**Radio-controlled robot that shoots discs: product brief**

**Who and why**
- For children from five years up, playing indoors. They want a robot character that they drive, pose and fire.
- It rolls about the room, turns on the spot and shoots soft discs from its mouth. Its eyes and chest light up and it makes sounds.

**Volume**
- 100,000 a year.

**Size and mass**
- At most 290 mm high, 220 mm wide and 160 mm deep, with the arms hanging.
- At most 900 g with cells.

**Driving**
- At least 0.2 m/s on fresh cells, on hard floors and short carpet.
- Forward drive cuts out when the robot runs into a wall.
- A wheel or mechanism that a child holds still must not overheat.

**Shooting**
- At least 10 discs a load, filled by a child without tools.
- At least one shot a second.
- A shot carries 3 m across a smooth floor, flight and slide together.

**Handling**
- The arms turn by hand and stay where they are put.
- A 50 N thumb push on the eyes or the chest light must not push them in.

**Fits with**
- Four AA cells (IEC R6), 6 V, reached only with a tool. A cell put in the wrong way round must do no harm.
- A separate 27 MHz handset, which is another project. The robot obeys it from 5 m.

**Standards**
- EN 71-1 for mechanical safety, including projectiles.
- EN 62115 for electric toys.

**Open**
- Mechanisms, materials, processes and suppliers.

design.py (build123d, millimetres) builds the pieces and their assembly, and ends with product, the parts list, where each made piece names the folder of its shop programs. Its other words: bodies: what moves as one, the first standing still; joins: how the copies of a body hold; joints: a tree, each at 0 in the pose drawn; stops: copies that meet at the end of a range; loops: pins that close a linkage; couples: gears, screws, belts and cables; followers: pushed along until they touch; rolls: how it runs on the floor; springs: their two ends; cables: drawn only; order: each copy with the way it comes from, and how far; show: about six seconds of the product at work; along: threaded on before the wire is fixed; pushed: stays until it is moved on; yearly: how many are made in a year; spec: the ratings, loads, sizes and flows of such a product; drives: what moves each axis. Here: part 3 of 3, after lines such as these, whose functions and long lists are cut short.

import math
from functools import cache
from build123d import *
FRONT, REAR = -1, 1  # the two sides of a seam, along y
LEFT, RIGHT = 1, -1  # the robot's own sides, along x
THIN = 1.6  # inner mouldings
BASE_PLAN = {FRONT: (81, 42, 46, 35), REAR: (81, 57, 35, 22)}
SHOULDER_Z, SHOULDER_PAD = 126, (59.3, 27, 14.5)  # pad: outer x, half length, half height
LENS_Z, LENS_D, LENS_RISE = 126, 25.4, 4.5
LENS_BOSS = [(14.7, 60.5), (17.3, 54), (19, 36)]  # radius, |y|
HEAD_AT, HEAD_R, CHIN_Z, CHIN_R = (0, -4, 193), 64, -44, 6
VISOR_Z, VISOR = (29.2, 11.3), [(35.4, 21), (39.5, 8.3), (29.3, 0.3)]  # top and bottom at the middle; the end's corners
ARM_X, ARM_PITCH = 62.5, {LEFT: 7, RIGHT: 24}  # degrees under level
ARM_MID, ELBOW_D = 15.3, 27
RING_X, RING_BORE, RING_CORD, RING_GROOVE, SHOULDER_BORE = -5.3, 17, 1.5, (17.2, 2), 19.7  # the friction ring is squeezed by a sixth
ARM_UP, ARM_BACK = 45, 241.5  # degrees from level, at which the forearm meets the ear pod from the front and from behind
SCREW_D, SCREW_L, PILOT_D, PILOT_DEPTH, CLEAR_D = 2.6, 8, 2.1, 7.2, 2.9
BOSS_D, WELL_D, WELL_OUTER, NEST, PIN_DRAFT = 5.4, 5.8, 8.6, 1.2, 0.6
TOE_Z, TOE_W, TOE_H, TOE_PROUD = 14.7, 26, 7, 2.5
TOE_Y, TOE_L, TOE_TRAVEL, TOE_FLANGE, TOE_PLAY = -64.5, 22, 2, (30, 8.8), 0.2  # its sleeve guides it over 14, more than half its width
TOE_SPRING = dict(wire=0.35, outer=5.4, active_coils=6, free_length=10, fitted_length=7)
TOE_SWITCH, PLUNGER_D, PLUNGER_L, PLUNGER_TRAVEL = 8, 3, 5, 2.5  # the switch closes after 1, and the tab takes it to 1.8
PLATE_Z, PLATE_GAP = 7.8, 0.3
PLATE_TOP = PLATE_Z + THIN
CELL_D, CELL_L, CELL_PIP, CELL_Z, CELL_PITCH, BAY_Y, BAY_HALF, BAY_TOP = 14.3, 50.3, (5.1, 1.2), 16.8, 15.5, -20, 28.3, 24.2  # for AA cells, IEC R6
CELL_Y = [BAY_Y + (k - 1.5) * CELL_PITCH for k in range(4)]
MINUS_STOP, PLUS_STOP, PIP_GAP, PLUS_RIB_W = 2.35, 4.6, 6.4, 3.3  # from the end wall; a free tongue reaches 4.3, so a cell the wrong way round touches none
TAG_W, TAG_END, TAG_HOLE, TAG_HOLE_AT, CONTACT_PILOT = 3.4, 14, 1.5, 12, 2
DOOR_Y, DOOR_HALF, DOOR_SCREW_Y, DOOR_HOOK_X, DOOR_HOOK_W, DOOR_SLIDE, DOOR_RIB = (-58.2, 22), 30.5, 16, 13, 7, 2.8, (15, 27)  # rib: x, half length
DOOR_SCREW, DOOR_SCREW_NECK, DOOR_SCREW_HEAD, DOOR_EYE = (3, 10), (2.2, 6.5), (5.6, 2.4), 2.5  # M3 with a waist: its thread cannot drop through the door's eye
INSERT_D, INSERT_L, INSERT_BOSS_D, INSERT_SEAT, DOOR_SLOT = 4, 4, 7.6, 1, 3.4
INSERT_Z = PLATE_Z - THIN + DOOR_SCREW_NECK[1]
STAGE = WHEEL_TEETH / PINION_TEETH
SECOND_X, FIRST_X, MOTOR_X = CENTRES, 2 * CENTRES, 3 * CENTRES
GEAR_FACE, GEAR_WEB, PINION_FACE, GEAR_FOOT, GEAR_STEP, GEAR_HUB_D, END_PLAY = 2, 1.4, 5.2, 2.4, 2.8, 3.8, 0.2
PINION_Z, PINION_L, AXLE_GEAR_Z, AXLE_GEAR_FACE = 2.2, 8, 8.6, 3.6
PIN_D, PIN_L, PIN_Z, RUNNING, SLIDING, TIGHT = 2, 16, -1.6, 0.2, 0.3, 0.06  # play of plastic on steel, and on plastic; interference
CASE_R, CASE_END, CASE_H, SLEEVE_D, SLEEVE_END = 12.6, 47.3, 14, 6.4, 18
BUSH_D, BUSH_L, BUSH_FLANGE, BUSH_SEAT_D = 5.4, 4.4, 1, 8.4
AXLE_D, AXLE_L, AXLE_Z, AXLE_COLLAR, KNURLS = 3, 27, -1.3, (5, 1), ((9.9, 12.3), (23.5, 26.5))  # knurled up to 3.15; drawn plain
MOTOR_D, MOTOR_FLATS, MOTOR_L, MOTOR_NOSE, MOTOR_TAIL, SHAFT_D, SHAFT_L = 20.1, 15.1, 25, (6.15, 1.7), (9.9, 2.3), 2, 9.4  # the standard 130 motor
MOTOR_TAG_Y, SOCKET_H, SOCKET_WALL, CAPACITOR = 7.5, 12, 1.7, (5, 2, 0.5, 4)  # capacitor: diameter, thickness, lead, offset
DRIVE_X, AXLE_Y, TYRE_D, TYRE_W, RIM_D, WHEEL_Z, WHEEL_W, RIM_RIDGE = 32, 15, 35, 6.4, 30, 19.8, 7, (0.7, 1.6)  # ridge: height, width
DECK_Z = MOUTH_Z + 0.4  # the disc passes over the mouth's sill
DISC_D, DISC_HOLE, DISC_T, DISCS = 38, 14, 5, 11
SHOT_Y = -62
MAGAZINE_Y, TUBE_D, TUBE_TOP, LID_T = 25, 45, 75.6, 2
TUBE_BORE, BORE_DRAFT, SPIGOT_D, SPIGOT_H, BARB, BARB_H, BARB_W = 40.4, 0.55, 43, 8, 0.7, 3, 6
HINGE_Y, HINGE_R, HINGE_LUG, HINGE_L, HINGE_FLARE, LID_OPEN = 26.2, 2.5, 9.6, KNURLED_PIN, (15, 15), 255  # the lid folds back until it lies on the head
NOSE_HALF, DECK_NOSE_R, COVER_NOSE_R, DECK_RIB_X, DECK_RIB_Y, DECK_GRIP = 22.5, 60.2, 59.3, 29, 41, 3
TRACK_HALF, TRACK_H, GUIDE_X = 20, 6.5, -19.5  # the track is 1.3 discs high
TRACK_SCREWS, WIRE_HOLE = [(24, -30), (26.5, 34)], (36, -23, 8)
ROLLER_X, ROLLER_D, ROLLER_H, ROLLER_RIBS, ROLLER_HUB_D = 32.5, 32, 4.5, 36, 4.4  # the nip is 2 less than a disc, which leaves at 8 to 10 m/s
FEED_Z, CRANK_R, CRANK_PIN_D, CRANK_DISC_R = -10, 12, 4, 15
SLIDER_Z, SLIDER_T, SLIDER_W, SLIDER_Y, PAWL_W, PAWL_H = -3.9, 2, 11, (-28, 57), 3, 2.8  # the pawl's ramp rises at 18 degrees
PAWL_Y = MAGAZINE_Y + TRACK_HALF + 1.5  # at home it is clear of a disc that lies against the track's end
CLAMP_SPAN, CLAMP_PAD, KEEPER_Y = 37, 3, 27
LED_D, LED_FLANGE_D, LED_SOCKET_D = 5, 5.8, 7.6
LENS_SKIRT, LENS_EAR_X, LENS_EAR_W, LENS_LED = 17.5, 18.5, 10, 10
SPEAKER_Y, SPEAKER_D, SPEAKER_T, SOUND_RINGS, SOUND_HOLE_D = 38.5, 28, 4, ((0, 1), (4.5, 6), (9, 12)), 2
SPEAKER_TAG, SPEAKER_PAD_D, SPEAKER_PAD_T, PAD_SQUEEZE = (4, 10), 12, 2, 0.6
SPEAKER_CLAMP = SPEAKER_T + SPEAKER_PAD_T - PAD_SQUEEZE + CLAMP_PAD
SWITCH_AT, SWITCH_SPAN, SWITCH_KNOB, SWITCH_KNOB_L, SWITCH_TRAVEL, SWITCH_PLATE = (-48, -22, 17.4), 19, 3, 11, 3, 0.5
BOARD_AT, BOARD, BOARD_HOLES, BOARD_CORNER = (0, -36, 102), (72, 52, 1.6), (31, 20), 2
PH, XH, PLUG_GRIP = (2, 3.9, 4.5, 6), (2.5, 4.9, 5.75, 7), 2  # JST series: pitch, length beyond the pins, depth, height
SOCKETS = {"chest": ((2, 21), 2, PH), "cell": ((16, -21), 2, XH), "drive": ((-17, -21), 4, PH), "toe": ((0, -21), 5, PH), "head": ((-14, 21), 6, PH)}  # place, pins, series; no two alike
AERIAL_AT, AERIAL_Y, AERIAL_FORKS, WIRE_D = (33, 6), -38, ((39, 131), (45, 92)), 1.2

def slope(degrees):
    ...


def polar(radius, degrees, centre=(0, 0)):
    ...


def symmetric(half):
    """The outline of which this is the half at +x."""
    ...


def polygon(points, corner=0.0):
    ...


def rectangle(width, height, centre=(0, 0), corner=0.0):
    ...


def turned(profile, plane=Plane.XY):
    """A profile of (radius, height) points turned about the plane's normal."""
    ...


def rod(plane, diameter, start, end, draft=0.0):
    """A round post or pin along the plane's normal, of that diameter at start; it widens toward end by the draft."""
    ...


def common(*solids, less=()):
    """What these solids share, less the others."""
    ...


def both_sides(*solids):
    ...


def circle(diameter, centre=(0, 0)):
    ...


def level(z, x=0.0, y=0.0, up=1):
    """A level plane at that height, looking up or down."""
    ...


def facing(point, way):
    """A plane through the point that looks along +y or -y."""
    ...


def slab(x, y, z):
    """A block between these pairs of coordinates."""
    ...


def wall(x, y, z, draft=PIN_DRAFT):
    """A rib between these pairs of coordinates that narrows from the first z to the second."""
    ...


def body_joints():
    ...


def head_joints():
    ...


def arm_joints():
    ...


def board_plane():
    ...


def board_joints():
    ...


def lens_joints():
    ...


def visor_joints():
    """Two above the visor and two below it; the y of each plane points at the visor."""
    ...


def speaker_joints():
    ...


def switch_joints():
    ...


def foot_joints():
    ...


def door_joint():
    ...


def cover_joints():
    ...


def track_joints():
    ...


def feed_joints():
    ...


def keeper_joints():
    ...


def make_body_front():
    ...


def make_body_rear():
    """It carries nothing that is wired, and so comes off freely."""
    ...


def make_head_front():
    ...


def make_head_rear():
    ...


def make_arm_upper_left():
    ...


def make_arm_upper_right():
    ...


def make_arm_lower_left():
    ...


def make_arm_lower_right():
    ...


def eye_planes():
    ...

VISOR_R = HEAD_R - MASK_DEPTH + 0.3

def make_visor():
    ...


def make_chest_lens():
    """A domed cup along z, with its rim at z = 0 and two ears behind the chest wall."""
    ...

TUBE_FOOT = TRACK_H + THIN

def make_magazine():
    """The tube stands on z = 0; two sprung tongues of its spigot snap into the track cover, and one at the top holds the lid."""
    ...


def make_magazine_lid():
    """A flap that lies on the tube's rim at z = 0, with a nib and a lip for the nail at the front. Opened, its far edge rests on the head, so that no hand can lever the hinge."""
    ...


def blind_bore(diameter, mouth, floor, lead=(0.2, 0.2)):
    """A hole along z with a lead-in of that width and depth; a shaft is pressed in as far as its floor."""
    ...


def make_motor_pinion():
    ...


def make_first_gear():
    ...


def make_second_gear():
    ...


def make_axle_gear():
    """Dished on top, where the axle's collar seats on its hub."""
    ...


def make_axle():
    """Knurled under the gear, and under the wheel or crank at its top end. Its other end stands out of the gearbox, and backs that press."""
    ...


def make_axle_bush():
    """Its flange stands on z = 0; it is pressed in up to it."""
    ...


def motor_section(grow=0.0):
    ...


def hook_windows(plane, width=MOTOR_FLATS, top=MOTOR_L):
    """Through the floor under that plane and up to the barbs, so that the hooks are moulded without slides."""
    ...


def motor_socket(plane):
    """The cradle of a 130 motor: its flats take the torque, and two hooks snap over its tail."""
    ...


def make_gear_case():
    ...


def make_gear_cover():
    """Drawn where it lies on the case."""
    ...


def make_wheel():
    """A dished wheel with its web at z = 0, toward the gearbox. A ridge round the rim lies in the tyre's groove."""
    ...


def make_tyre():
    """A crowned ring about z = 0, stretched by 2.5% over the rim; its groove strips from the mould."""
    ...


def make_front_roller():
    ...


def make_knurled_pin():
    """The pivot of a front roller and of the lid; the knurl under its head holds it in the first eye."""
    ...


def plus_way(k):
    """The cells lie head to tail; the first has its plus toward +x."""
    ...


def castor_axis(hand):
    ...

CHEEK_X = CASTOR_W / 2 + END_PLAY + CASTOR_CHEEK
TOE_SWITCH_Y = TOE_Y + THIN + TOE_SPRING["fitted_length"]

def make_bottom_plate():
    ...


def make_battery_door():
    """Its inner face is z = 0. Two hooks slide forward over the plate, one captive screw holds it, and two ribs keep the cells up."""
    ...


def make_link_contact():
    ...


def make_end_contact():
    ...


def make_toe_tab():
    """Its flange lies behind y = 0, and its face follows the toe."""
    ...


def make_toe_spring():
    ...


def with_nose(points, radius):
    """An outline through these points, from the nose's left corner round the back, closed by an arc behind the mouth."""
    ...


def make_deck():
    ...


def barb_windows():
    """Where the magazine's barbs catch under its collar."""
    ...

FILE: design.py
@cache
def make_track_cover():
    """Drawn where it lies on the deck; it carries the magazine's collar and the roller's motor."""
    (front_x, front_y), (back_x, back_y) = TRACK_SCREWS
    nose, back = [(NOSE_HALF, front_y - 9), (front_x + 4, front_y - 3), (front_x + 4, front_y + 3)], [(back_x, 18), (back_x + 4, back_y - 3), (back_x + 4, back_y + 3), (12, MAGAZINE_Y + 25)]
    outline = [*nose, (front_x + 4, -14), (ROLLER_X + 10.5, -14), (ROLLER_X + 10.5, 14), (back_x, 14), *symmetric(back), (-NOSE_HALF, 14), (-NOSE_HALF, -20), *((-x, y) for x, y in reversed(nose))]
    seat, top = SPIGOT_D / 2 + SLIDING / 2, TUBE_FOOT + SPIGOT_H
    with BuildPart() as cover:
        extrude(level(TRACK_H) * with_nose(outline, COVER_NOSE_R), THIN)
        add(turned([(seat, TUBE_FOOT), (seat + THIN, TUBE_FOOT), (seat + THIN - 0.15, top), (seat + 0.5, top), (seat + 0.1, top - 1)], level(0, 0, MAGAZINE_Y)))
        add(motor_socket(level(TUBE_FOOT, ROLLER_X)))
        add([rod(level(TRACK_H, 0, MAGAZINE_Y), TUBE_BORE, 0, THIN, 5), rod(level(TRACK_H, ROLLER_X), MOTOR_NOSE[0] + 0.15, 0, THIN)], mode=Mode.SUBTRACT)
        add([*barb_windows(), *hook_windows(level(TUBE_FOOT, ROLLER_X)), *(rod(joint, CLEAR_D, 0, THIN) for joint in track_joints())], mode=Mode.SUBTRACT)
    return cover.part


@cache
def make_launch_roller():
    """A light wheel on z = 0, whose ribbed rim bites into the foam. The motor's shaft bottoms in its hub."""
    rim, hub, floor = ROLLER_D / 2, 2.6, TUBE_FOOT - SHAFT_L - (TRACK_H - ROLLER_H) / 2
    narrowing = 1 - ROLLER_H * slope(1) / rim
    with BuildPart() as roller:
        ribs = [polar(r, (k + share) * 360 / ROLLER_RIBS) for k in range(ROLLER_RIBS) for r, share in ((rim, -0.15), (rim, 0.15), (rim - 0.4, 0.35), (rim - 0.4, 0.65))]
        loft([polygon(ribs), level(ROLLER_H) * polygon([(x * narrowing, y * narrowing) for x, y in ribs])], ruled=True)
        add(turned([(hub + 0.1, THIN), (rim - 1.9, THIN), (rim - 1.8, ROLLER_H), (hub, ROLLER_H)]), mode=Mode.SUBTRACT)
        add(rod(level(0), ROLLER_HUB_D, floor - 1, 0, PIN_DRAFT))
        add(blind_bore(SHAFT_D - TIGHT, ROLLER_H, floor), mode=Mode.SUBTRACT)
    return roller.part


@cache
def make_crank():
    """A disc under z = 0 with its pin toward the rear, and a hub for the axle."""
    hub_end = FEED_Z + BUSH_FLANGE + END_PLAY - (SLIDER_Z - RUNNING)
    floor = FEED_Z + AXLE_Z + AXLE_L - 2 * AXLE_GEAR_Z - AXLE_GEAR_FACE - (SLIDER_Z - RUNNING)
    with BuildPart() as crank:
        extrude(circle(2 * CRANK_DISC_R), -SLIDER_T)
        add(rod(level(0), SLEEVE_D, hub_end, -1, PIN_DRAFT))
        add(turned([(0, 0), (CRANK_PIN_D / 2, 0), (CRANK_PIN_D / 2, SLIDER_T - 0.2), (CRANK_PIN_D / 2 - 0.3, SLIDER_T + 0.1), (0, SLIDER_T + 0.1)], level(0, 0, CRANK_R)))
        add(blind_bore(AXLE_D - TIGHT, hub_end, floor), mode=Mode.SUBTRACT)
    return crank.part


@cache
def make_feed_slider():
    """A Scotch yoke on z = 0, drawn back. The pawl's ramp slips under the next disc on the way home."""
    slot, (front, back), deck = CRANK_PIN_D + SLIDING, SLIDER_Y, -SLIDER_Z
    with BuildPart() as slider:
        with BuildSketch():
            add(rectangle(SLIDER_W, back - front, (0, (front + back) / 2), 1))
            with Locations((0, CRANK_R)):
                SlotCenterToCenter(2 * CRANK_R + 0.6, slot + 6)
                SlotCenterToCenter(2 * CRANK_R + 0.6, slot, mode=Mode.SUBTRACT)
        extrude(amount=SLIDER_T)
        with BuildSketch(Plane.YZ):
            add(polygon([(PAWL_Y - 0.1, SLIDER_T), (back - 0.2, SLIDER_T), (back - 0.3, deck - 0.3), (PAWL_Y + 0.7, deck + PAWL_H), (PAWL_Y, deck + PAWL_H)]))
        pawl = extrude(amount=PAWL_W / 2, both=True, mode=Mode.PRIVATE)
        add(common(pawl, wall((-PAWL_W / 2, PAWL_W / 2), (PAWL_Y - 2, back + 2), (SLIDER_T, deck + PAWL_H + 1))))
    return slider.part


@cache
def make_clamp_bar():
    """Keeps the slider in its rails, and the speaker in its seat. Its pad stands on z = 0."""
    with BuildPart() as bar:
        with BuildSketch():
            SlotCenterToCenter(CLAMP_SPAN, BOSS_D + 1.6)
            with GridLocations(CLAMP_SPAN, 0, 2, 1):
                Circle(CLEAR_D / 2, mode=Mode.SUBTRACT)
        extrude(amount=-THIN)
        add(turned([(1.7, 0), (3.1, 0), (3, CLAMP_PAD), (1.8, CLAMP_PAD)]))
        add(both_sides(wall((2.5, CLAMP_SPAN / 2 - BOSS_D / 2 - 0.6), (-0.6, 0.6), (0, CLAMP_PAD - 1))))
    return bar.part


@cache
def make_disc():
    with BuildPart() as disc:
        with BuildSketch():
            Circle(DISC_D / 2)
            Circle(DISC_HOLE / 2, mode=Mode.SUBTRACT)
        extrude(amount=DISC_T)
    return disc.part


@cache
def make_speaker_pad():
    """The clamp bar squeezes it by 30% onto the speaker's magnet."""
    with BuildPart() as pad:
        extrude(circle(SPEAKER_PAD_D), SPEAKER_PAD_T)
    return pad.part


@cache
def make_main_board():
    with BuildPart() as board:
        with BuildSketch():
            RectangleRounded(*BOARD[:2], BOARD_CORNER)
            with GridLocations(2 * BOARD_HOLES[0], 2 * BOARD_HOLES[1], 2, 2):
                Circle(CLEAR_D / 2, mode=Mode.SUBTRACT)
        extrude(amount=BOARD[2])
    return board.part


# ---------------------------------------------------------------- bought parts

def make_screw():
    with BuildPart() as screw:
        add(turned([(0, -SCREW_L), (0.25, -SCREW_L), (SCREW_D / 2, 2.1 - SCREW_L), (SCREW_D / 2, 0), (2.45, 0), (2.45, 1.25), (1.65, 2.15), (0, 2.15)]))
        with BuildSketch(level(1)):
            Rectangle(2.6, 0.6)
            Rectangle(0.6, 2.6)
        extrude(amount=2, mode=Mode.SUBTRACT)
    return screw.part


def make_door_screw():
    (thread, length), (neck, waist), (head, height) = DOOR_SCREW, DOOR_SCREW_NECK, DOOR_SCREW_HEAD
    with BuildPart() as screw:
        add(turned([(0, -length), (thread / 2 - 0.3, -length), (thread / 2, 0.3 - length), (thread / 2, -waist), (neck / 2, -waist), (neck / 2, 0),
                    (head / 2, 0), (head / 2, height - 1), (head / 2 - 1, height), (0, height)]))
        with BuildSketch(level(1)):
            Rectangle(3, 0.7)
            Rectangle(0.7, 3)
        extrude(amount=height, mode=Mode.SUBTRACT)
    return screw.part


def make_door_insert():
    with BuildPart() as insert:
        add(rod(level(0), INSERT_D, -INSERT_L, 0))
        add(rod(level(0), DOOR_SCREW[0], -INSERT_L, 0), mode=Mode.SUBTRACT)
    return insert.part


def make_gear_pin():
    with BuildPart() as pin:
        Cylinder(PIN_D / 2, PIN_L, align=(Align.CENTER, Align.CENTER, Align.MIN))
        chamfer(pin.edges().filter_by(GeomType.CIRCLE), 0.2)
    return pin.part


def make_motor():
    """Can and end cap of a 130 motor, with its two tags; its front face is z = 0."""
    with BuildPart() as can:
        extrude(motor_section(), -MOTOR_L)
        add([rod(level(0), MOTOR_NOSE[0], 0, MOTOR_NOSE[1]), rod(level(-MOTOR_L), MOTOR_TAIL[0], -MOTOR_TAIL[1], 0)])
        add([slab((-1, 1), (side * MOTOR_TAG_Y - 0.2, side * MOTOR_TAG_Y + 0.2), (-MOTOR_L - MOTOR_TAIL[1], -MOTOR_L)) for side in (1, -1)])
        add(rod(level(0), SHAFT_D + 0.06, -MOTOR_L - 0.1, MOTOR_NOSE[1]), mode=Mode.SUBTRACT)
    return can.part


def make_motor_rotor():
    with BuildPart() as shaft:
        add(rod(level(0), SHAFT_D, -MOTOR_L, SHAFT_L))
    return shaft.part


def make_motor_capacitor():
    """Drawn where it lies on the motor's tail, beside the shaft's end, with a lead bent down along each tag."""
    (diameter, thick, lead, x), tail, tag = CAPACITOR, -MOTOR_L - MOTOR_TAIL[1], MOTOR_TAG_Y + 0.2
    with BuildPart() as capacitor:
        add(rod(level(tail, x), diameter, -thick, 0))
        fillet(capacitor.edges().filter_by(GeomType.CIRCLE), 0.4 * thick)
        for side in (1, -1):
            bend = [(x - lead, 1), (x - lead, tag), (-lead / 2, tag), (-lead / 2, tag + lead), (x, tag + lead), (x, 1)]
            extrude(level(tail - (thick + lead) / 2) * polygon([(u, side * v) for u, v in bend]), lead)
            add(slab((-lead / 2, lead / 2), (side * tag, side * (tag + lead)), (tail - thick / 2, -MOTOR_L - 0.2)))
    return capacitor.part


def make_cell():
    with BuildPart() as cell:
        Cylinder(CELL_D / 2, CELL_L - CELL_PIP[1], align=(Align.CENTER, Align.CENTER, Align.MIN))
        chamfer(cell.edges().filter_by(GeomType.CIRCLE), 0.4)
        add(rod(level(0), CELL_PIP[0], CELL_L - CELL_PIP[1], CELL_L))
    return cell.part


def make_lamp():
    with BuildPart() as lamp:
        add([rod(level(0), LED_FLANGE_D, 0, 1), slab((-1.5, 1.5), (-0.25, 0.25), (-4, 0))])
        with Locations((0, 0, 1)):
            Cylinder(LED_D / 2, 7.6, align=(Align.CENTER, Align.CENTER, Align.MIN))
        fillet(lamp.edges().sort_by(Axis.Z)[-1], LED_D / 2 - 0.15)
    return lamp.part


def make_friction_ring():
    with BuildPart() as ring:
        Torus((RING_BORE + RING_CORD) / 2, RING_CORD / 2)
    return ring.part


def make_speaker():
    """Its rim lies on z = 0, and its magnet stands up."""
    rim = SPEAKER_D / 2
    with BuildPart() as speaker:
        add(turned([(0, 1), (rim - 2, 0.6), (rim - 2, 0), (rim, 0), (rim, 2), (7, 2.4), (7, SPEAKER_T), (0, SPEAKER_T)]))
        add([slab((hand * SPEAKER_TAG[0] - 1, hand * SPEAKER_TAG[0] + 1), (SPEAKER_TAG[1] - 0.2, SPEAKER_TAG[1] + 0.2), (2, SPEAKER_T)) for hand in (LEFT, RIGHT)])
    return speaker.part


def make_toe_switch():
    """Its plunger leaves along +z from z = 0."""
    half = TOE_SWITCH / 2
    with BuildPart() as switch:
        add(slab((-half, half), (-half, half), (-TOE_SWITCH, 0)))
        add([slab((x - 0.3, x + 0.3), (-0.2, 0.2), (-TOE_SWITCH - 3, -TOE_SWITCH)) for x in (-2, 2)])
        add([rod(level(0), PLUNGER_D + 0.1, -1, 0), rod(level(0), PLUNGER_D + 2.1, -4 - PLUNGER_TRAVEL, -1)], mode=Mode.SUBTRACT)
    return switch.part


def make_toe_plunger():
    with BuildPart() as plunger:
        add([rod(level(0), PLUNGER_D, -1, PLUNGER_L), rod(level(0), PLUNGER_D + 2, -4, -1)])
    return plunger.part


def make_power_switch():
    """Its plate lies on z = 0, and its body stands up."""
    slot = (SWITCH_KNOB + SWITCH_TRAVEL) / 2
    with BuildPart() as switch:
        with BuildSketch():
            RectangleRounded(SWITCH_SPAN + 5, 7, 1)
            with GridLocations(SWITCH_SPAN, 0, 2, 1):
                Circle(CLEAR_D / 2, mode=Mode.SUBTRACT)
        extrude(amount=SWITCH_PLATE)
        add(slab((-6.5, 6.5), (-3.4, 3.4), (0, 6)))
        add([slab((x - 0.7, x + 0.7), (-0.2, 0.2), (6, 9)) for x in (-4, 0, 4)])
        add([slab((-slot, slot), (-1.55, 1.55), (0, 1)), slab((-slot - 2, slot + 2), (-2.55, 2.55), (1, 4.1))], mode=Mode.SUBTRACT)
    return switch.part


def make_switch_knob():
    half = SWITCH_KNOB / 2
    with BuildPart() as knob:
        add([slab((-half, half), (-half, half), (-SWITCH_KNOB_L, 1.05)), slab((-half - 2, half + 2), (-2.5, 2.5), (1.05, 4.05))])
    return knob.part


def socket_size(name):
    """Half its length, half its depth, and its height."""
    _, pins, (pitch, ends, depth, height) = SOCKETS[name]
    return ((pins - 1) * pitch + ends) / 2, depth / 2, height


def plug_nose(name, grow=0.0):
    """The keyed part of a JST plug that stands in its socket."""
    x, y, height = socket_size(name)
    with BuildPart() as nose:
        add([slab((0.55 - x - grow, x - 0.55 + grow), (0.55 - y - grow, y - 0.75), (1.5, height)), slab((2.35 - x, x - 2.35), (y - 0.75, y), (1.5, height))])
    return nose.part


def make_socket(name):
    x, y, height = socket_size(name)
    with BuildPart() as socket:
        add(slab((-x, x), (-y, y), (0, height)))
        add(plug_nose(name), mode=Mode.SUBTRACT)
    return socket.part


def make_plug(name):
    x, y, height = socket_size(name)
    with BuildPart() as plug:
        add([plug_nose(name, TIGHT / 2), slab((0.05 - x, x - 0.05), (-y, y), (height, height + PLUG_GRIP))])
    return plug.part


# ---------------------------------------------------------------- where the pieces stand

HANDS = (LEFT, RIGHT)
HEAD = Location(HEAD_AT)
LAUNCHER = HEAD * Pos(0, 0, DECK_Z)
DRIVES = [Plane((hand * DRIVE_X, AXLE_Y, TYRE_D / 2), x_dir=(0, 0, 1), z_dir=(hand, 0, 0)).location for hand in HANDS]
FEEDER = LAUNCHER * Plane((0, 0, FEED_Z), x_dir=(-1, 0, 0), z_dir=(0, 0, -1)).location
GEARBOXES = [*DRIVES, FEEDER]
AXLES = [*DRIVES, FEEDER * Location((0, 0, 2 * AXLE_GEAR_Z + AXLE_GEAR_FACE), (180, 0, 0))]  # the feeder's axle lies the other way round
MOTORS = [*(box * Pos(MOTOR_X, 0, 0) for box in GEARBOXES), LAUNCHER * level(TUBE_FOOT, ROLLER_X, up=-1).location]
ARMS = {hand: Location((hand * ARM_X, 0, SHOULDER_Z), (ARM_PITCH[hand], 0, 0)) for hand in HANDS}
LID = LAUNCHER * Pos(0, MAGAZINE_Y, TUBE_TOP)
KNURLED_PINS = [*(castor_axis(hand).offset(CHEEK_X).location for hand in HANDS), LID * Location((HINGE_L / 2, HINGE_Y, 0), (0, 90, 0))]
LENS = facing((0, -LENS_BOSS[0][1], LENS_Z), FRONT).location
LAMPS = [*(HEAD * plane.location * Location((0, 0, 1), (0, 180, 0)) for plane in eye_planes()), LENS * Pos(0, 0, -LENS_LED - 1)]
SPEAKER = Location((0, SPEAKER_Y, PLATE_TOP), (0, 0, 180))
SWITCH = Location(SWITCH_AT, (0, 0, 90))
TOE_SWITCHES = [facing((hand * BASE_PLAN[FRONT][1], TOE_SWITCH_Y, TOE_Z), FRONT).location for hand in HANDS]
SOCKET_AT = {name: board_plane().location * Pos(*at, BOARD[2]) for name, (at, *_) in SOCKETS.items()}


def contact_place(hand, y):
    return Plane((hand * BAY_HALF, y, CELL_Z), x_dir=(0, 0, 1), z_dir=(-hand, 0, 0)).location


def cell_place(k):
    """Its shoulder lies against the ribs at the plus end."""
    way = plus_way(k)
    return Plane((way * (BAY_HALF - PLUS_STOP + CELL_PIP[1] - CELL_L), CELL_Y[k], CELL_Z), z_dir=(way, 0, 0)).location


LINK_CONTACTS = [contact_place(hand, BAY_Y + k * CELL_PITCH) for hand, k in ((LEFT, -1), (RIGHT, 0), (LEFT, 1))]
END_CONTACTS = [contact_place(RIGHT, y) for y in (CELL_Y[0], CELL_Y[-1])]


def heads(joints, frame=Location(), grip=THIN):
    """Where the screws of these joints bear."""
    return [frame * joint.offset(grip).location for joint in joints]


if __name__ == "__main__":
    screw, gear_pin, cell, lamp, ring = make_screw(), make_gear_pin(), make_cell(), make_lamp(), make_friction_ring()
    motor, rotor, capacitor, toe_switch, plunger = make_motor(), make_motor_rotor(), make_motor_capacitor(), make_toe_switch(), make_toe_plunger()
    assembly = Compound(children=[
        Location() * make_body_front(),  # Body front-1
        Location() * make_body_rear(),  # Body rear-1
        *[place * screw for place in heads(body_joints())],  # Body screw
        LENS * make_chest_lens(),  # Chest lens-1
        *[place * screw for place in heads(lens_joints())],  # Lens screw
        HEAD * make_head_front(),  # Head front-1
        HEAD * make_head_rear(),  # Head rear-1
        *[place * screw for place in heads(head_joints(), HEAD)],  # Head screw
        HEAD * make_visor(),  # Visor-1
        *[place * screw for place in heads(visor_joints(), HEAD)],  # Visor screw
        *[place * lamp for place in LAMPS],  # Lamp
        ARMS[LEFT] * make_arm_upper_left(),  # Arm upper left-1
        ARMS[LEFT] * make_arm_lower_left(),  # Arm lower left-1

        ARMS[RIGHT] * make_arm_upper_right(),  # Arm upper right-1
        ARMS[RIGHT] * make_arm_lower_right(),  # Arm lower right-1
        *[place * screw for hand in HANDS for place in heads(arm_joints(), ARMS[hand] * Pos((hand - 1) * ARM_MID, 0, 0))],  # Arm screw
        *[ARMS[hand] * Location((hand * RING_X, 0, 0), (0, 90, 0)) * ring for hand in HANDS],  # Friction ring
        Location() * make_bottom_plate(),  # Bottom plate-1
        Pos(0, 0, PLATE_Z) * make_battery_door(),  # Battery door-1
        heads([door_joint()])[0] * make_door_screw(),  # Door screw-1
        Pos(0, DOOR_SCREW_Y, INSERT_Z + INSERT_L) * make_door_insert(),  # Door insert-1
        *[cell_place(k) * cell for k in range(4)],  # Cell
        *[place * make_link_contact() for place in LINK_CONTACTS],  # Link contact
        *[place * make_end_contact() for place in END_CONTACTS],  # End contact
        *[castor_axis(hand).location * make_front_roller() for hand in HANDS],  # Front roller
        *[place * make_knurled_pin() for place in KNURLED_PINS],  # Knurled pin
        *[Pos(hand * BASE_PLAN[FRONT][1], TOE_Y, TOE_Z) * make_toe_tab() for hand in HANDS],  # Toe tab
        *[place * make_toe_spring() for place in TOE_SWITCHES],  # Toe spring
        *[place * toe_switch for place in TOE_SWITCHES],  # Toe switch
        *[place * plunger for place in TOE_SWITCHES],  # Toe switch plunger
        *[box * make_gear_case() for box in GEARBOXES],  # Gear case
        *[box * make_gear_cover() for box in GEARBOXES],  # Gear cover
        *[box * seat.location * make_axle_bush() for box in GEARBOXES for seat in (level(0, up=-1), level(SLEEVE_END - BUSH_L, up=-1))],  # Axle bush
        *[place * screw for box in GEARBOXES for place in heads(cover_joints(), box)],  # Gearbox screw
        *[box * Pos(x, 0, PIN_Z) * gear_pin for box in GEARBOXES for x in (FIRST_X, SECOND_X)],  # Gear pin
        *[place * motor for place in MOTORS[:3]],  # Motor
        *[place * rotor for place in MOTORS[:3]],  # Motor rotor
        MOTORS[3] * motor,  # Roller motor-1
        MOTORS[3] * rotor,  # Roller motor rotor-1
        *[place * capacitor for place in MOTORS],  # Motor capacitor
        *[box * Pos(MOTOR_X, 0, PINION_Z) * make_motor_pinion() for box in GEARBOXES],  # Motor pinion
        *[box * Pos(FIRST_X, 0, GEAR_FOOT) * make_first_gear() for box in GEARBOXES],  # First gear
        *[box * Pos(SECOND_X, 0, GEAR_FOOT + GEAR_STEP) * make_second_gear() for box in GEARBOXES],  # Second gear
        *[place * Pos(0, 0, AXLE_GEAR_Z) * make_axle_gear() for place in AXLES],  # Axle gear
        *[place * Pos(0, 0, AXLE_Z) * make_axle() for place in AXLES],  # Axle
        *[box * Pos(0, 0, WHEEL_Z) * make_wheel() for box in DRIVES],  # Wheel
        *[box * Pos(0, 0, WHEEL_Z + WHEEL_W / 2) * make_tyre() for box in DRIVES],  # Tyre
        *[place * screw for place in heads(foot_joints())],  # Foot screw
        LAUNCHER * make_deck(),  # Deck-1
        LAUNCHER * make_track_cover(),  # Track cover-1
        *[place * screw for place in heads(track_joints(), LAUNCHER)],  # Track screw
        *[place * screw for place in heads(feed_joints(), LAUNCHER)],  # Feeder screw
        LAUNCHER * Pos(0, 0, SLIDER_Z - RUNNING) * make_crank(),  # Crank-1
        LAUNCHER * Pos(0, 0, SLIDER_Z) * make_feed_slider(),  # Feed slider-1
        *[place * make_clamp_bar() for place in (LAUNCHER * Pos(0, KEEPER_Y, SLIDER_Z - RUNNING - CLAMP_PAD), SPEAKER * Location((0, 0, SPEAKER_CLAMP), (180, 0, 0)))],  # Clamp bar
        *[place * screw for place in (*heads(keeper_joints(), LAUNCHER), *heads(speaker_joints()))],  # Clamp screw
        LAUNCHER * Pos(ROLLER_X, 0, (TRACK_H - ROLLER_H) / 2) * make_launch_roller(),  # Launch roller-1
        LAUNCHER * Pos(0, MAGAZINE_Y, TUBE_FOOT) * make_magazine(),  # Magazine-1
        LID * make_magazine_lid(),  # Magazine lid-1
        *[LAUNCHER * Pos(0, y, z) * make_disc() for y, z in ((SHOT_Y, 0), *((MAGAZINE_Y, k * DISC_T) for k in range(DISCS - 1)))],  # Disc
        board_plane().location * make_main_board(),  # Main board-1
        *[place * screw for place in heads(board_joints(), grip=BOARD[2])],  # Board screw
        SOCKET_AT["chest"] * make_socket("chest"),  # Socket-1
        SOCKET_AT["cell"] * make_socket("cell"),  # Cell socket-1
        SOCKET_AT["drive"] * make_socket("drive"),  # Drive socket-1
        SOCKET_AT["toe"] * make_socket("toe"),  # Toe socket-1
        SOCKET_AT["head"] * make_socket("head"),  # Head socket-1
        SOCKET_AT["chest"] * make_plug("chest"),  # Plug-1
        SOCKET_AT["cell"] * make_plug("cell"),  # Cell plug-1
        SOCKET_AT["drive"] * make_plug("drive"),  # Drive plug-1
        SOCKET_AT["toe"] * make_plug("toe"),  # Toe plug-1
        SOCKET_AT["head"] * make_plug("head"),  # Head plug-1
        SPEAKER * make_speaker(),  # Speaker-1
        SPEAKER * Pos(0, 0, SPEAKER_T) * make_speaker_pad(),  # Speaker pad-1
        SWITCH * make_power_switch(),  # Power switch-1
        SWITCH * Pos(-SWITCH_TRAVEL / 2, 0, 0) * make_switch_knob(),  # Power switch knob-1
        *[place * screw for place in heads(switch_joints(), grip=SWITCH_PLATE)],  # Switch screw
    ])


# ---------------------------------------------------------------- the product

def spot(place, *point):
    """A point of a placed piece, in the product's frame."""
    return [round(v, 2) for v in (place * Pos(*point)).position]


def way_of(place, *direction):
    return [round(b - a, 3) for a, b in zip(spot(place, 0, 0, 0), spot(place, *direction))]


def copies(name, first, last=None):
    return [f"{name}-{k}" for k in range(first, (last or first) + 1)]


def made(name, material, finish, **more):
    return {name: {"folder": name.lower().replace(" ", "_"), "material": material, "finish": finish, **more}}


def hinge(name, place, axis, **more):
    return {"name": name, "type": "hinge", "on": "frame", "moves": name, "at": spot(place, 0, 0, 0), "axis": axis, **more}


def slide(name, place, axis, travel, **more):
    return {"name": name, "type": "slide", "on": "frame", "moves": name, "at": spot(place, 0, 0, 0), "axis": axis, "range": [0, travel], **more}


def put(names, way=None, travel=20, **more):
    return {"put": [names] if isinstance(names, str) else names, **({"from": way, "travel": travel} if way else {}), **more}


def group(name, *steps):
    return {"group": name, "steps": list(steps)}


def wire(colour, start, *through_points, end):
    """A stranded lead. start and end are (point, direction of travel)."""
    points = [Vector(p) for p in (start[0], *through_points, end[0])]
    ways = [Vector(start[1]), *((c - b).normalized() + (b - a).normalized() for a, b, c in zip(points, points[1:], points[2:])), Vector(end[1])]
    return {"d": WIRE_D, "finish": f"{colour} plastic", "through": [["frame", [round(v, 2) for v in p], [round(v, 3) for v in w.normalized()]] for p, w in zip(points, ways)]}


def plug_pin(name, pin):
    """Where a lead leaves that pin of that plug."""
    _, pins, (pitch, _, _, height) = SOCKETS[name]
    return spot(SOCKET_AT[name], (pin - (pins + 1) / 2) * pitch, 0, height + PLUG_GRIP), BACK


def leads(name, first, path, ends, tails=((), ())):
    """Two leads side by side from neighbouring pins of a plug along the path; each has its own last points and its own end."""
    return [wire(colour, plug_pin(name, first + k), *((x + (0.5 - k) * (WIRE_D + 0.1), y, z) for x, y, z in path), *tail, end=end)
            for k, (colour, end, tail) in enumerate(zip(("red", "black"), ends, tails))]


def toe_tag(k, x):
    return spot(TOE_SWITCHES[k], x, 0, -TOE_SWITCH - 3)


def motor_tags(k, way):
    return [(spot(MOTORS[k], 0, side * MOTOR_TAG_Y, -MOTOR_L - 1.2), way) for side in (1, -1)]


def above(ends, height, shift=0.0):
    return [[(x, y + shift, z + height)] for (x, y, z), _ in ends]


def lamp_leads(k):
    return [(spot(LAMPS[k], x, 0, -4), AHEAD) for x in (1.2, -1.2)]


def up_the_neck(lane):
    """One of three lanes from the torso through the neck, round the feeder and through the deck."""
    x, y = spot(LAUNCHER, *WIRE_HOLE[:2], 0)[:2]
    return [(8, -9 + 2 * lane, 138), (8.5, -8.5 + 2 * lane, 146.5), (14, -10.5 + 2 * lane, 153.6), (30, -20 + 2 * lane, 161), (x, y + 2 * lane, 175), (x, y + 2 * lane, 187)]


UP, DOWN, AHEAD, BACK, TO_LEFT, TO_RIGHT = [0, 0, 1], [0, 0, -1], [0, -1, 0], [0, 1, 0], [1, 0, 0], [-1, 0, 0]
WHITE, DARK, BLUE, NATURAL = "#f4f4f4 plastic", "#2a2422 plastic", "#4a7fe0 translucent plastic", "#ece6d2 plastic"
TRAINS = ["left wheel", "right wheel", "feed crank"]
SIDES = {LEFT: "left", RIGHT: "right"}
CONTACTS = [*copies("Link contact", 1, len(LINK_CONTACTS)), *copies("End contact", 1, len(END_CONTACTS))]
SCREWS = ["Body", "Lens", "Head", "Visor", "Arm", "Gearbox", "Foot", "Track", "Feeder", "Clamp", "Board", "Switch"]
CONNECTORS = {name: ("Socket", "Plug") if name == "chest" else (f"{name.title()} socket", f"{name.title()} plug") for name in SOCKETS}
MOTOR_TORQUE, MOTOR_STALL, MOTOR_RPM, GEARING = 0.001, 0.0017, 8000, 0.73  # N m, stalled at the driver's limit of 0.42 A; three moulded stages pass 73%
ROLLER_STALL, ROLLER_RPM = 0.0015, 11200  # at its limit of 0.5 A; a faster winding, which idles at 14000 rpm
MOTOR_NAME = f"brushed DC motor, size 130, knurled shaft, 6 V 1.5 W, 1 mN m at {MOTOR_RPM} rpm, 0.9 A stalled"
ROLLER_MOTOR_NAME = f"brushed DC motor, size 130, knurled shaft, 6 V 2.2 W, 1 mN m at {ROLLER_RPM} rpm, 1.4 A stalled"
TOE_SWITCH_NAME = f"momentary push switch 8 x 8 with return spring, {PLUNGER_TRAVEL} mm travel, 30 V 0.1 A"
RATIO = STAGE ** 3


def connector(name):
    """The socket and the plug of that lead."""
    _, pins, series = SOCKETS[name]
    socket, plug = (f"B{pins}B-XH-A socket, {pins} pins, 3 A", f"XHP-{pins} plug with crimped contacts, 3 A") if series is XH else (f"B{pins}B-PH-K socket, {pins} pins, 2 A", f"PHR-{pins} plug with crimped contacts, 2 A")
    return {piece: {"bought": f"JST {part}", "material": "PA6", "finish": NATURAL, "grams": round(0.04 * pins * series[0], 2)} for piece, part in zip(CONNECTORS[name], (socket, plug))}


def gearbox_steps(k):
    """Pinion and gears go into case k from its open side, and the cover shuts it. The axle gear goes on from the axle's short end, up to the collar."""
    out = way_of(GEARBOXES[k - 1], 0, 0, 1)
    back = [-v for v in out]
    return [put(f"Gear case-{k}"), put(f"Axle bush-{2 * k - 1}", back), put(copies("Gear pin", 2 * k - 1, 2 * k), out),
            group(f"motor {k}", put([f"Motor-{k}", f"Motor rotor-{k}"]), put(f"Motor capacitor-{k}", back)), put(f"@motor {k}", back, 45), put(f"Motor pinion-{k}", out),
            put(f"First gear-{k}", out), put(f"Second gear-{k}", out), group(f"axle {k}", put(f"Axle-{k}"), put(f"Axle gear-{k}", back if k < 3 else out, 25)), put(f"@axle {k}", out, 30),
            group(f"cover {k}", put(f"Gear cover-{k}"), put(f"Axle bush-{2 * k}", back)), put(f"@cover {k}", out), put(copies("Gearbox screw", 2 * k - 1, 2 * k), out)]


def drive_steps(k):
    out = way_of(DRIVES[k - 1], 0, 0, 1)
    return [group(f"drive {k}", *gearbox_steps(k), group(f"wheel {k}", put(f"Wheel-{k}"), put(f"Tyre-{k}", out)), put(f"@wheel {k}", out)),
            put(f"@drive {k}", UP, 40), put(copies("Foot screw", 2 * k - 1, 2 * k), UP),
            put(f"Front roller-{k}", DOWN), put(f"Knurled pin-{k}", out, 30),
            put([f"Toe switch-{k}", f"Toe switch plunger-{k}"], UP)]


def arm_steps(k, hand):
    side, below = SIDES[hand], way_of(ARMS[hand], 0, 0, -1)
    return [group(f"{side} arm", put(f"Arm upper {side}-1"), put(f"Arm lower {side}-1", below), put(copies("Arm screw", 2 * k - 1, 2 * k), below, 35),
                  put(f"Friction ring-{k}", [-hand, 0, 0])), put(f"@{side} arm", BACK, 110)]


# Rails: four AA cells give 6 V, 1.1 A running and 2.2 A at most, through the slide switch (3 A), which stops everything, the cell plug (JST XH, 3 A, 24 AWG), a 1.5 A resettable fuse and a polarity guard.
# Behind a diode and 470 uF, which ride out a motor's start, a low-dropout regulator makes 3.0 V, 8 mA, for receiver and controller.
# Left and right drive motor: 6 V, 0.25 A running, on the two bridges of one DRV8847 (1 A), which limits each to 0.42 A; by the drive plug.
# Feed motor (the same currents) and roller motor (0.35 A, limited to 0.5 A): on a second DRV8847; by the head plug, up the neck.
# So a stalled motor takes 1.2 W at most, less than its rating, and the last gear teeth 20 MPa.
# Each motor has a capacitor across its tags and a choke in each lead. Its leads are twisted, and drawn side by side
# Eyes (two lamps side by side, by the head plug) and chest lamp: 6 V through a resistor, 12 to 15 mA a lamp, each on a transistor. Speaker: 6 V through 15 ohm, on a transistor, by the toe plug.
# Toe switches: 3.0 V inputs of the controller, which then stops forward drive. Aerial: one wire round the inside of the chest. The other leads are 26 AWG (2 A), their plugs JST PH (2 A).
(FORK_X, FORK_Z), (LOW_FORK_X, LOW_FORK_Z) = AERIAL_FORKS
cables = [
    *(lead for k, hand in enumerate(HANDS) for lead in leads("drive", 2 * k + 1, [(12 + hand * 4, -13, 82)], motor_tags(k, DOWN)[::hand], above(motor_tags(k, DOWN)[::hand], 13, -1))),
    *leads("toe", 1, [(6, -15, 75), (24, -20, 48), (39, -33, 26)], [(toe_tag(0, x), AHEAD) for x in (2, -2)]),
    wire("red", plug_pin("toe", 3), (-3, -17, 72), (-20, -26, 50), (-42, -33, 28), end=(toe_tag(1, -2), AHEAD)),
    wire("black", (toe_tag(0, -2), BACK), (36, -37, 23), (22, -36, 31), (-18, -34, 31), (-36, -35, 27), end=(toe_tag(1, 2), AHEAD)),
    *leads("toe", 4, [(-3, -12, 74), (-1, -4, 48), (0, 10, 33)], [(spot(SPEAKER, -hand * SPEAKER_TAG[0], SPEAKER_TAG[1], SPEAKER_T), DOWN) for hand in HANDS], [[(hand * 3, 25, 25)] for hand in HANDS]),
    wire("black", plug_pin("cell", 2), (-18, -15, 74), (-24, -28, 54), (-27, -40, 42), end=(spot(END_CONTACTS[0], TAG_END, 0, 0), DOWN)),
    wire("red", (spot(END_CONTACTS[1], TAG_END, 0, 0), UP), (-31, -4, 40), (-42, -15, 38), end=(spot(SWITCH, 4, 0, 9), DOWN)),
    wire("red", plug_pin("cell", 1), (-16, -12, 74), (-30, -16, 54), (-45, -22, 39), end=(spot(SWITCH, 0, 0, 9), DOWN)),
    *leads("chest", 1, [(-2, -20, 129), (-1, -27, 136.5), (0, -37, 135)], lamp_leads(2)),
    *leads("head", 1, [(17, -16, 126), *up_the_neck(1), (35, -26, 212)], motor_tags(3, DOWN), above(motor_tags(3, DOWN), 9, -5.5)),
    *leads("head", 3, [(12.5, -16, 126), *up_the_neck(0), (27, -25, 204), (-12, -21, 214)], motor_tags(2, DOWN), above(motor_tags(2, DOWN), 11, -1)),
    *leads("head", 5, [(8.5, -17, 127), *up_the_neck(-1), (27, -32, 205)], lamp_leads(0)),
    *(wire(colour, (start, BACK), (10, -38, z), (-10, -38, z), end=end) for colour, (start, _), end, z in zip(("red", "black"), lamp_leads(0), lamp_leads(1), (213, 207))),
    wire("white", (spot(board_plane().location, *AERIAL_AT, BOARD[2]), BACK), (-34, -26, 101), (-37, -28, 86), (-42, -35, 82.5),
         *((-LOW_FORK_X, AERIAL_Y, z) for z in (LOW_FORK_Z - 3, LOW_FORK_Z, FORK_Z - 8)), *((x, AERIAL_Y, FORK_Z) for x in (-FORK_X, 0, FORK_X)),
         *((LOW_FORK_X, AERIAL_Y, z) for z in (FORK_Z - 8, LOW_FORK_Z)), end=((LOW_FORK_X, AERIAL_Y, LOW_FORK_Z - 5), DOWN)),
]

product = {
    "name": "Robokid radio-controlled disc-shooting robot",
    "yearly": 100000,
    "pieces": {
        **{name: piece for shell in ("Body front", "Body rear", "Head front", "Head rear", "Arm upper left", "Arm lower left", "Arm upper right", "Arm lower right", "Bottom plate",
                                     "Battery door", "Toe tab", "Gear case", "Gear cover", "Track cover") for name, piece in made(shell, "ABS", WHITE).items()},
        **made("Visor", "PC", BLUE), **made("Chest lens", "PC", BLUE), **made("Magazine", "PC", BLUE),
        **made("Magazine lid", "ABS", BLUE),  # the clear grade, MABS, which bears the pin's knurl without crazing
        **made("Deck", "ABS", DARK), **made("Clamp bar", "ABS", DARK), **made("Launch roller", "acetal (POM)", DARK),
        **made("Motor pinion", "acetal (POM)", WHITE), **made("First gear", "PA6", NATURAL), **made("Second gear", "acetal (POM)", WHITE), **made("Axle gear", "PA6", NATURAL),
        **made("Crank", "PA6", NATURAL), **made("Feed slider", "acetal (POM)", WHITE), **made("Front roller", "acetal (POM)", WHITE),
        **made("Tyre", "TPE", "black rubber"), **made("Axle", "cold-heading steel C10C", "zinc steel"), **made("Knurled pin", "cold-heading steel C10C", "zinc steel"),
        **made("Axle bush", "acetal (POM)", WHITE), **made("Wheel", "PP", WHITE), **made("Toe spring", "stainless steel 304", "stainless steel"),
        **made("Link contact", "stainless spring steel 301", "nickel", flexible=True), **made("End contact", "stainless spring steel 301", "nickel", flexible=True),
        **made("Disc", "foam", "#ffc21a plastic"), **made("Speaker pad", "foam", DARK),  # closed-cell EVA
        **made("Main board", "FR4", "#1c48b8 plastic"),
        **{f"{name} screw": {"bought": f"TAPPING {SCREW_D}x{SCREW_L}"} for name in SCREWS},
        "Door screw": {"bought": "captive pan head screw M{} x {}, cross recess, waisted shank".format(*DOOR_SCREW), "material": "steel", "finish": "zinc steel", "grams": 0.7,
                       "threads": [{"male": True, "d": DOOR_SCREW[0], "pitch": 0.5, "from": [0, 0, -DOOR_SCREW_NECK[1]], "to": [0, 0, -DOOR_SCREW[1]]}]},
        "Door insert": {"bought": f"INSERT M{DOOR_SCREW[0]}x{INSERT_L}"},
        "Gear pin": {"bought": f"ISO2338 {PIN_D}x{PIN_L}"},
        "Friction ring": {"bought": f"ORING {RING_BORE}x{RING_CORD}"}, "Cell": {"bought": "CELL AA", "grams": 23}, "Lamp": {"bought": "LED 5"},
        "Motor": {"bought": MOTOR_NAME, "material": "steel", "finish": "zinc steel", "grams": 16},
        "Motor rotor": {"bought": MOTOR_NAME, "material": "steel", "finish": "steel", "grams": 0.9},
        "Roller motor": {"bought": ROLLER_MOTOR_NAME, "material": "steel", "finish": "zinc steel", "grams": 16},
        "Roller motor rotor": {"bought": ROLLER_MOTOR_NAME, "material": "steel", "finish": "steel", "grams": 0.9},
        "Motor capacitor": {"bought": "ceramic disc capacitor 10 nF 50 V", "material": "steel", "finish": "#d9903a plastic", "grams": 0.15},
        "Speaker": {"bought": "speaker 28 mm, 8 ohm 0.5 W", "material": "steel", "finish": "zinc steel", "grams": 6},
        "Toe switch": {"bought": TOE_SWITCH_NAME, "material": "PA6", "finish": "black plastic", "grams": 0.7},
        "Toe switch plunger": {"bought": TOE_SWITCH_NAME, "material": "acetal (POM)", "finish": "grey plastic", "grams": 0.1},
        "Power switch": {"bought": "slide switch with detent, 30 V 3 A", "material": "steel", "finish": "zinc steel", "grams": 1.5},
        "Power switch knob": {"bought": "slide switch with detent, 30 V 3 A", "material": "acetal (POM)", "finish": "black plastic", "grams": 0.3},
        **{piece: part for name in SOCKETS for piece, part in connector(name).items()},
    },
    "bodies": {
        "frame": ["Body front-1"],
        **{f"{SIDES[hand]} arm": [f"Arm upper {SIDES[hand]}-1", f"Arm lower {SIDES[hand]}-1", f"Friction ring-{k}", *copies("Arm screw", 2 * k - 1, 2 * k)] for k, hand in enumerate(HANDS, 1)},
        **{train: [f"Axle-{k}", f"Axle gear-{k}", *([f"Wheel-{k}", f"Tyre-{k}"] if k < 3 else ["Crank-1"])] for k, train in enumerate(TRAINS, 1)},
        **{f"{train} second gear": [f"Second gear-{k}"] for k, train in enumerate(TRAINS, 1)},
        **{f"{train} first gear": [f"First gear-{k}"] for k, train in enumerate(TRAINS, 1)},
        **{f"{train} rotor": [f"Motor rotor-{k}", f"Motor pinion-{k}"] for k, train in enumerate(TRAINS, 1)},
        **{f"{SIDES[hand]} roller": [f"Front roller-{k}"] for k, hand in enumerate(HANDS, 1)},
        **{f"{SIDES[hand]} {part}": [f"{piece}-{k}"] for k, hand in enumerate(HANDS, 1) for part, piece in (("toe", "Toe tab"), ("plunger", "Toe switch plunger"))},
        "launch roller": ["Roller motor rotor-1", "Launch roller-1"], "feed slider": ["Feed slider-1"], "lid": ["Magazine lid-1", "Knurled pin-3"], "power switch": ["Power switch knob-1"],
        "shot": ["Disc-1"], "next disc": ["Disc-2"], "stack": copies("Disc", 3, DISCS),
    },
    "joins": [
        *([f"{a}-{k}", f"{b}-{k}", "press"] for k in (1, 2, 3) for a, b in (("Motor pinion", "Motor rotor"), ("Axle gear", "Axle"))),
        *([f"Motor-{k}", f"Gear case-{k}", "snap"] for k in (1, 2, 3)), ["Roller motor-1", "Track cover-1", "snap"],
        *([f"{name}-{2 * k - first}", f"Gear {seat}-{k}", "press"] for k in (1, 2, 3)
          for name, first, seat in (("Gear pin", 1, "case"), ("Gear pin", 0, "case"), ("Axle bush", 1, "case"), ("Axle bush", 0, "cover"))),
        *([f"Motor capacitor-{k}", f"Motor-{k}", "solder"] for k in (1, 2, 3)), ["Motor capacitor-4", "Roller motor-1", "solder"],
        *([f"Wheel-{k}", f"Axle-{k}", "press"] for k in (1, 2)),
        *([f"Tyre-{k}", f"Wheel-{k}", "press"] for k in (1, 2)),  # stretched over the rim's ridge
        *([f"{name}-{k}", "Bottom plate-1", how] for k in (1, 2) for name, how in (("Knurled pin", "press"), ("Toe switch", "snap"))),
        # the contacts, shut in by the door, also hang in their rails by their barbs
        ["Crank-1", "Axle-3", "press"], ["Launch roller-1", "Roller motor rotor-1", "press"],
        ["Magazine-1", "Track cover-1", "snap"], ["Knurled pin-3", "Magazine lid-1", "press"], *([f"Disc-{k + 1}", f"Disc-{k}", "rests"] for k in range(3, DISCS)),
        ["Lamp-1", "Visor-1", "glue"], ["Lamp-2", "Visor-1", "glue"], ["Lamp-3", "Chest lens-1", "glue"], ["Speaker pad-1", "Speaker-1", "glue"],
        *([f"{socket}-1", "Main board-1", "solder"] for socket, _ in CONNECTORS.values()),
        *([f"{plug}-1", f"{socket}-1", "press"] for socket, plug in CONNECTORS.values()),  # the maker's friction lock, pulled apart by hand
    ],
    "joints": [
        *(hinge(f"{SIDES[hand]} arm", ARMS[hand] * Pos(hand * RING_X, 0, 0), TO_RIGHT, range=[ARM_PITCH[hand] - ARM_BACK, ARM_PITCH[hand] + ARM_UP], holds_by=[f"Friction ring-{k}", "Body front-1"])
          for k, hand in enumerate(HANDS, 1)),
        *(hinge(train + part, box * Pos(x, 0, CASE_H / 2), TO_LEFT if box is not FEEDER else UP)
          for train, box in zip(TRAINS, GEARBOXES) for part, x in (("", 0), (" second gear", SECOND_X), (" first gear", FIRST_X), (" rotor", MOTOR_X))),
        *(hinge(f"{SIDES[hand]} roller", castor_axis(hand).location, TO_LEFT) for hand in HANDS),
        *(slide(f"{SIDES[hand]} {part}", place, BACK, travel) for hand, place in zip(HANDS, TOE_SWITCHES) for part, travel in (("toe", TOE_TRAVEL), ("plunger", PLUNGER_TRAVEL))),
        hinge("launch roller", MOTORS[3], UP),
        slide("feed slider", LAUNCHER * Pos(0, CRANK_R, SLIDER_Z), AHEAD, 2 * CRANK_R),
        hinge("lid", LID * Pos(0, HINGE_Y, 0), TO_RIGHT, range=[0, LID_OPEN], holds_by=["Magazine lid-1", "Magazine-1"]),
        slide("power switch", SWITCH, BACK, SWITCH_TRAVEL, holds_by=["Power switch knob-1", "Power switch-1"]),
        slide("shot", LAUNCHER * Pos(0, SHOT_Y, 0), AHEAD, 120, comes_out=True, lifts_off=True),
        slide("next disc", LAUNCHER * Pos(0, MAGAZINE_Y, 0), AHEAD, 120, comes_out=True, lifts_off=True, after={"shot": 120}),
        slide("stack", LAUNCHER * Pos(0, MAGAZINE_Y, DISC_T), UP, TUBE_TOP, comes_out=True, lifts_off=True, after={"lid": LID_OPEN}),
    ],
    "stops": [
        *({"joint": f"{SIDES[hand]} arm", "at": ARM_PITCH[hand] + at, "between": [f"Arm {half} {SIDES[hand]}-1", shell]}
          for hand in HANDS for at, half, shell in ((ARM_UP, "upper", "Head front-1"), (-ARM_BACK, "lower", "Head rear-1"))),
        *({"joint": f"{SIDES[hand]} toe", "at": at, "between": [f"Toe tab-{k}", other]} for k, hand in enumerate(HANDS, 1) for at, other in ((0, "Body front-1"), (TOE_TRAVEL, "Bottom plate-1"))),
        *({"joint": f"{SIDES[hand]} plunger", "at": at, "between": [f"Toe switch plunger-{k}", f"Toe switch-{k}"]} for k, hand in enumerate(HANDS, 1) for at in (0, PLUNGER_TRAVEL)),
        *({"joint": "lid", "at": at, "between": ["Magazine lid-1", other]} for at, other in ((0, "Magazine-1"), (LID_OPEN, "Head rear-1"))),
        *({"joint": "power switch", "at": at, "between": ["Power switch knob-1", "Power switch-1"]} for at in (0, SWITCH_TRAVEL)),
    ],
    "loops": [{"between": ["feed slider", "feed crank"], "type": "slot", "at": spot(LAUNCHER, 0, CRANK_R, SLIDER_Z + SLIDER_T / 2), "axis": UP, "along": TO_LEFT}],
    "couples": [{"follows": train + follows, "drive": train + drive, "ratio": -STAGE, "between": [f"{pinion}-{k}", f"{wheel}-{k}"]}
                for k, train in enumerate(TRAINS, 1)
                for follows, drive, pinion, wheel in ((" second gear", "", "Second gear", "Axle gear"), (" first gear", " second gear", "First gear", "Second gear"), (" rotor", " first gear", "Motor pinion", "First gear"))],
    "followers": [{"joint": "next disc", "between": ["Disc-2", "Feed slider-1"], "pushed": True},
                  *({"joint": f"{SIDES[hand]} plunger", "between": [f"Toe switch plunger-{k}", f"Toe tab-{k}"], "toward": -1} for k, hand in enumerate(HANDS, 1))],
    "springs": [{"copy": f"Toe spring-{k}", "from": ["frame", spot(place, 0, 0, 0)], "to": [f"{SIDES[hand]} toe", spot(place, 0, 0, TOE_SPRING["fitted_length"])]}
                for k, (hand, place) in enumerate(zip(HANDS, TOE_SWITCHES), 1)],
    "drives": [
        *({"joint": train, "by": [f"Motor-{k}", f"Motor rotor-{k}"], "rated": round(MOTOR_TORQUE * RATIO * GEARING, 3), "peak": round(MOTOR_STALL * RATIO * GEARING, 3), "speed": 6 * MOTOR_RPM / RATIO}
          for k, train in enumerate(TRAINS, 1)),
        {"joint": "launch roller", "by": ["Roller motor-1", "Roller motor rotor-1"], "rated": MOTOR_TORQUE, "peak": ROLLER_STALL, "speed": 6 * ROLLER_RPM},
    ],
    "rolls": {"along": AHEAD, "wheels": [["left wheel", "Tyre-1"], ["right wheel", "Tyre-2"], ["left roller", "Front roller-1"], ["right roller", "Front roller-2"]]},
    "cables": cables,
    "order": [
        put("Body front-1"),
        group("lens", put("Chest lens-1"), put("Lamp-3", BACK)), put("@lens", BACK, 70), put(copies("Lens screw", 1, 2), BACK, 60),
        group("board", put("Main board-1"), put([f"{socket}-1" for socket, _ in CONNECTORS.values()], BACK)), put("@board", BACK, 50), put(copies("Board screw", 1, 4), BACK, 50),
        group("chassis", put("Bottom plate-1"), put("Door insert-1", UP), put(CONTACTS, DOWN, 30),
              put("Speaker-1", UP), put("Speaker pad-1", UP), put("Clamp bar-2", UP), put(copies("Clamp screw", 3, 4), UP),
              put(["Power switch-1", "Power switch knob-1"], UP, 30), put(copies("Switch screw", 1, 2), UP), *drive_steps(1), *drive_steps(2)),
        put(copies("Toe tab", 1, 2), BACK, 80), put(copies("Toe spring", 1, 2), BACK, 80),
        put("@chassis", BACK, 100),
        group("head", put("Head front-1"),
              group("visor", put("Visor-1"), put(copies("Lamp", 1, 2), BACK)), put("@visor", BACK, 70), put(copies("Visor screw", 1, 4), BACK, 60),
              group("launcher", put("Deck-1"), put("Feed slider-1", DOWN), put("Clamp bar-1", DOWN), put(copies("Clamp screw", 1, 2), DOWN),
                    group("feeder", *gearbox_steps(3), put("Crank-1", UP)), put("@feeder", DOWN, 40), put(copies("Feeder screw", 1, 2), UP, 30),
                    group("track", put("Track cover-1"), group("roller motor", put(["Roller motor-1", "Roller motor rotor-1"]), put("Motor capacitor-4", UP)), put("@roller motor", UP, 45), put("Launch roller-1", DOWN)),
                    put("@track", UP, 30), put(copies("Track screw", 1, 4), UP)),
              put("@launcher", BACK, 80), put("Head rear-1", BACK, 90), put(copies("Head screw", 1, 4), BACK, 80),
              put("Magazine-1", UP, 80)),
        put("@head", BACK, 80), *arm_steps(1, LEFT), *arm_steps(2, RIGHT),
        put([f"{plug}-1" for _, plug in CONNECTORS.values()], BACK, 10),
        put("Body rear-1", BACK, 110), put(copies("Body screw", 1, 6), BACK, 110),
        put(copies("Cell", 1, 4), DOWN, 30), put("Battery door-1", path=[[0, DOOR_SLIDE, 0], [0, 0, -15]]), put("Door screw-1", DOWN),
        put("Disc-1", AHEAD, 40), *(put(f"Disc-{k}", UP, 90) for k in range(2, DISCS + 1)), put("Magazine lid-1", UP), put("Knurled pin-3", TO_LEFT),
    ],
    "show": [
        {"light": True, "move": {"roll": 120}, "seconds": 1},
        {"move": {"left arm": 40, "right arm": -55}, "seconds": 0.8},
        {"move": {"left arm": -75, "right arm": 55}, "seconds": 1},
        {"move": {"launch roller": 1440, "shot": 120}, "seconds": 0.7, "steady": True},
        {"move": {"launch roller": 3600, "feed crank": 360}, "seconds": 1, "steady": True},
        {"move": {"lid": 110, "left arm": 0, "right arm": 0, "left toe": TOE_TRAVEL}, "seconds": 0.8},
        {"move": {"lid": 0, "left toe": 0, "roll": 0}, "seconds": 1},
    ],
    "spec": {
        "grams": 735, "size": [None, None, 260], "volts": 6,
        "work": [{"drive": "feed crank", "by": "motor", "out": "feed slider", "travel": 2 * CRANK_R, "newtons": 3, "rated": round(1000 * MOTOR_TORQUE * RATIO * GEARING)}],
        "loads": [{"on": "Visor-1", "newtons": 50, "way": BACK, "at": spot(HEAD, 0, -math.sqrt(VISOR_R ** 2 - (sum(VISOR_Z) / 2) ** 2), sum(VISOR_Z) / 2)},  # a child's thumb
                  {"on": "Chest lens-1", "newtons": 50, "way": BACK, "at": spot(LENS, 0, 0, LENS_RISE)}],
    },
}
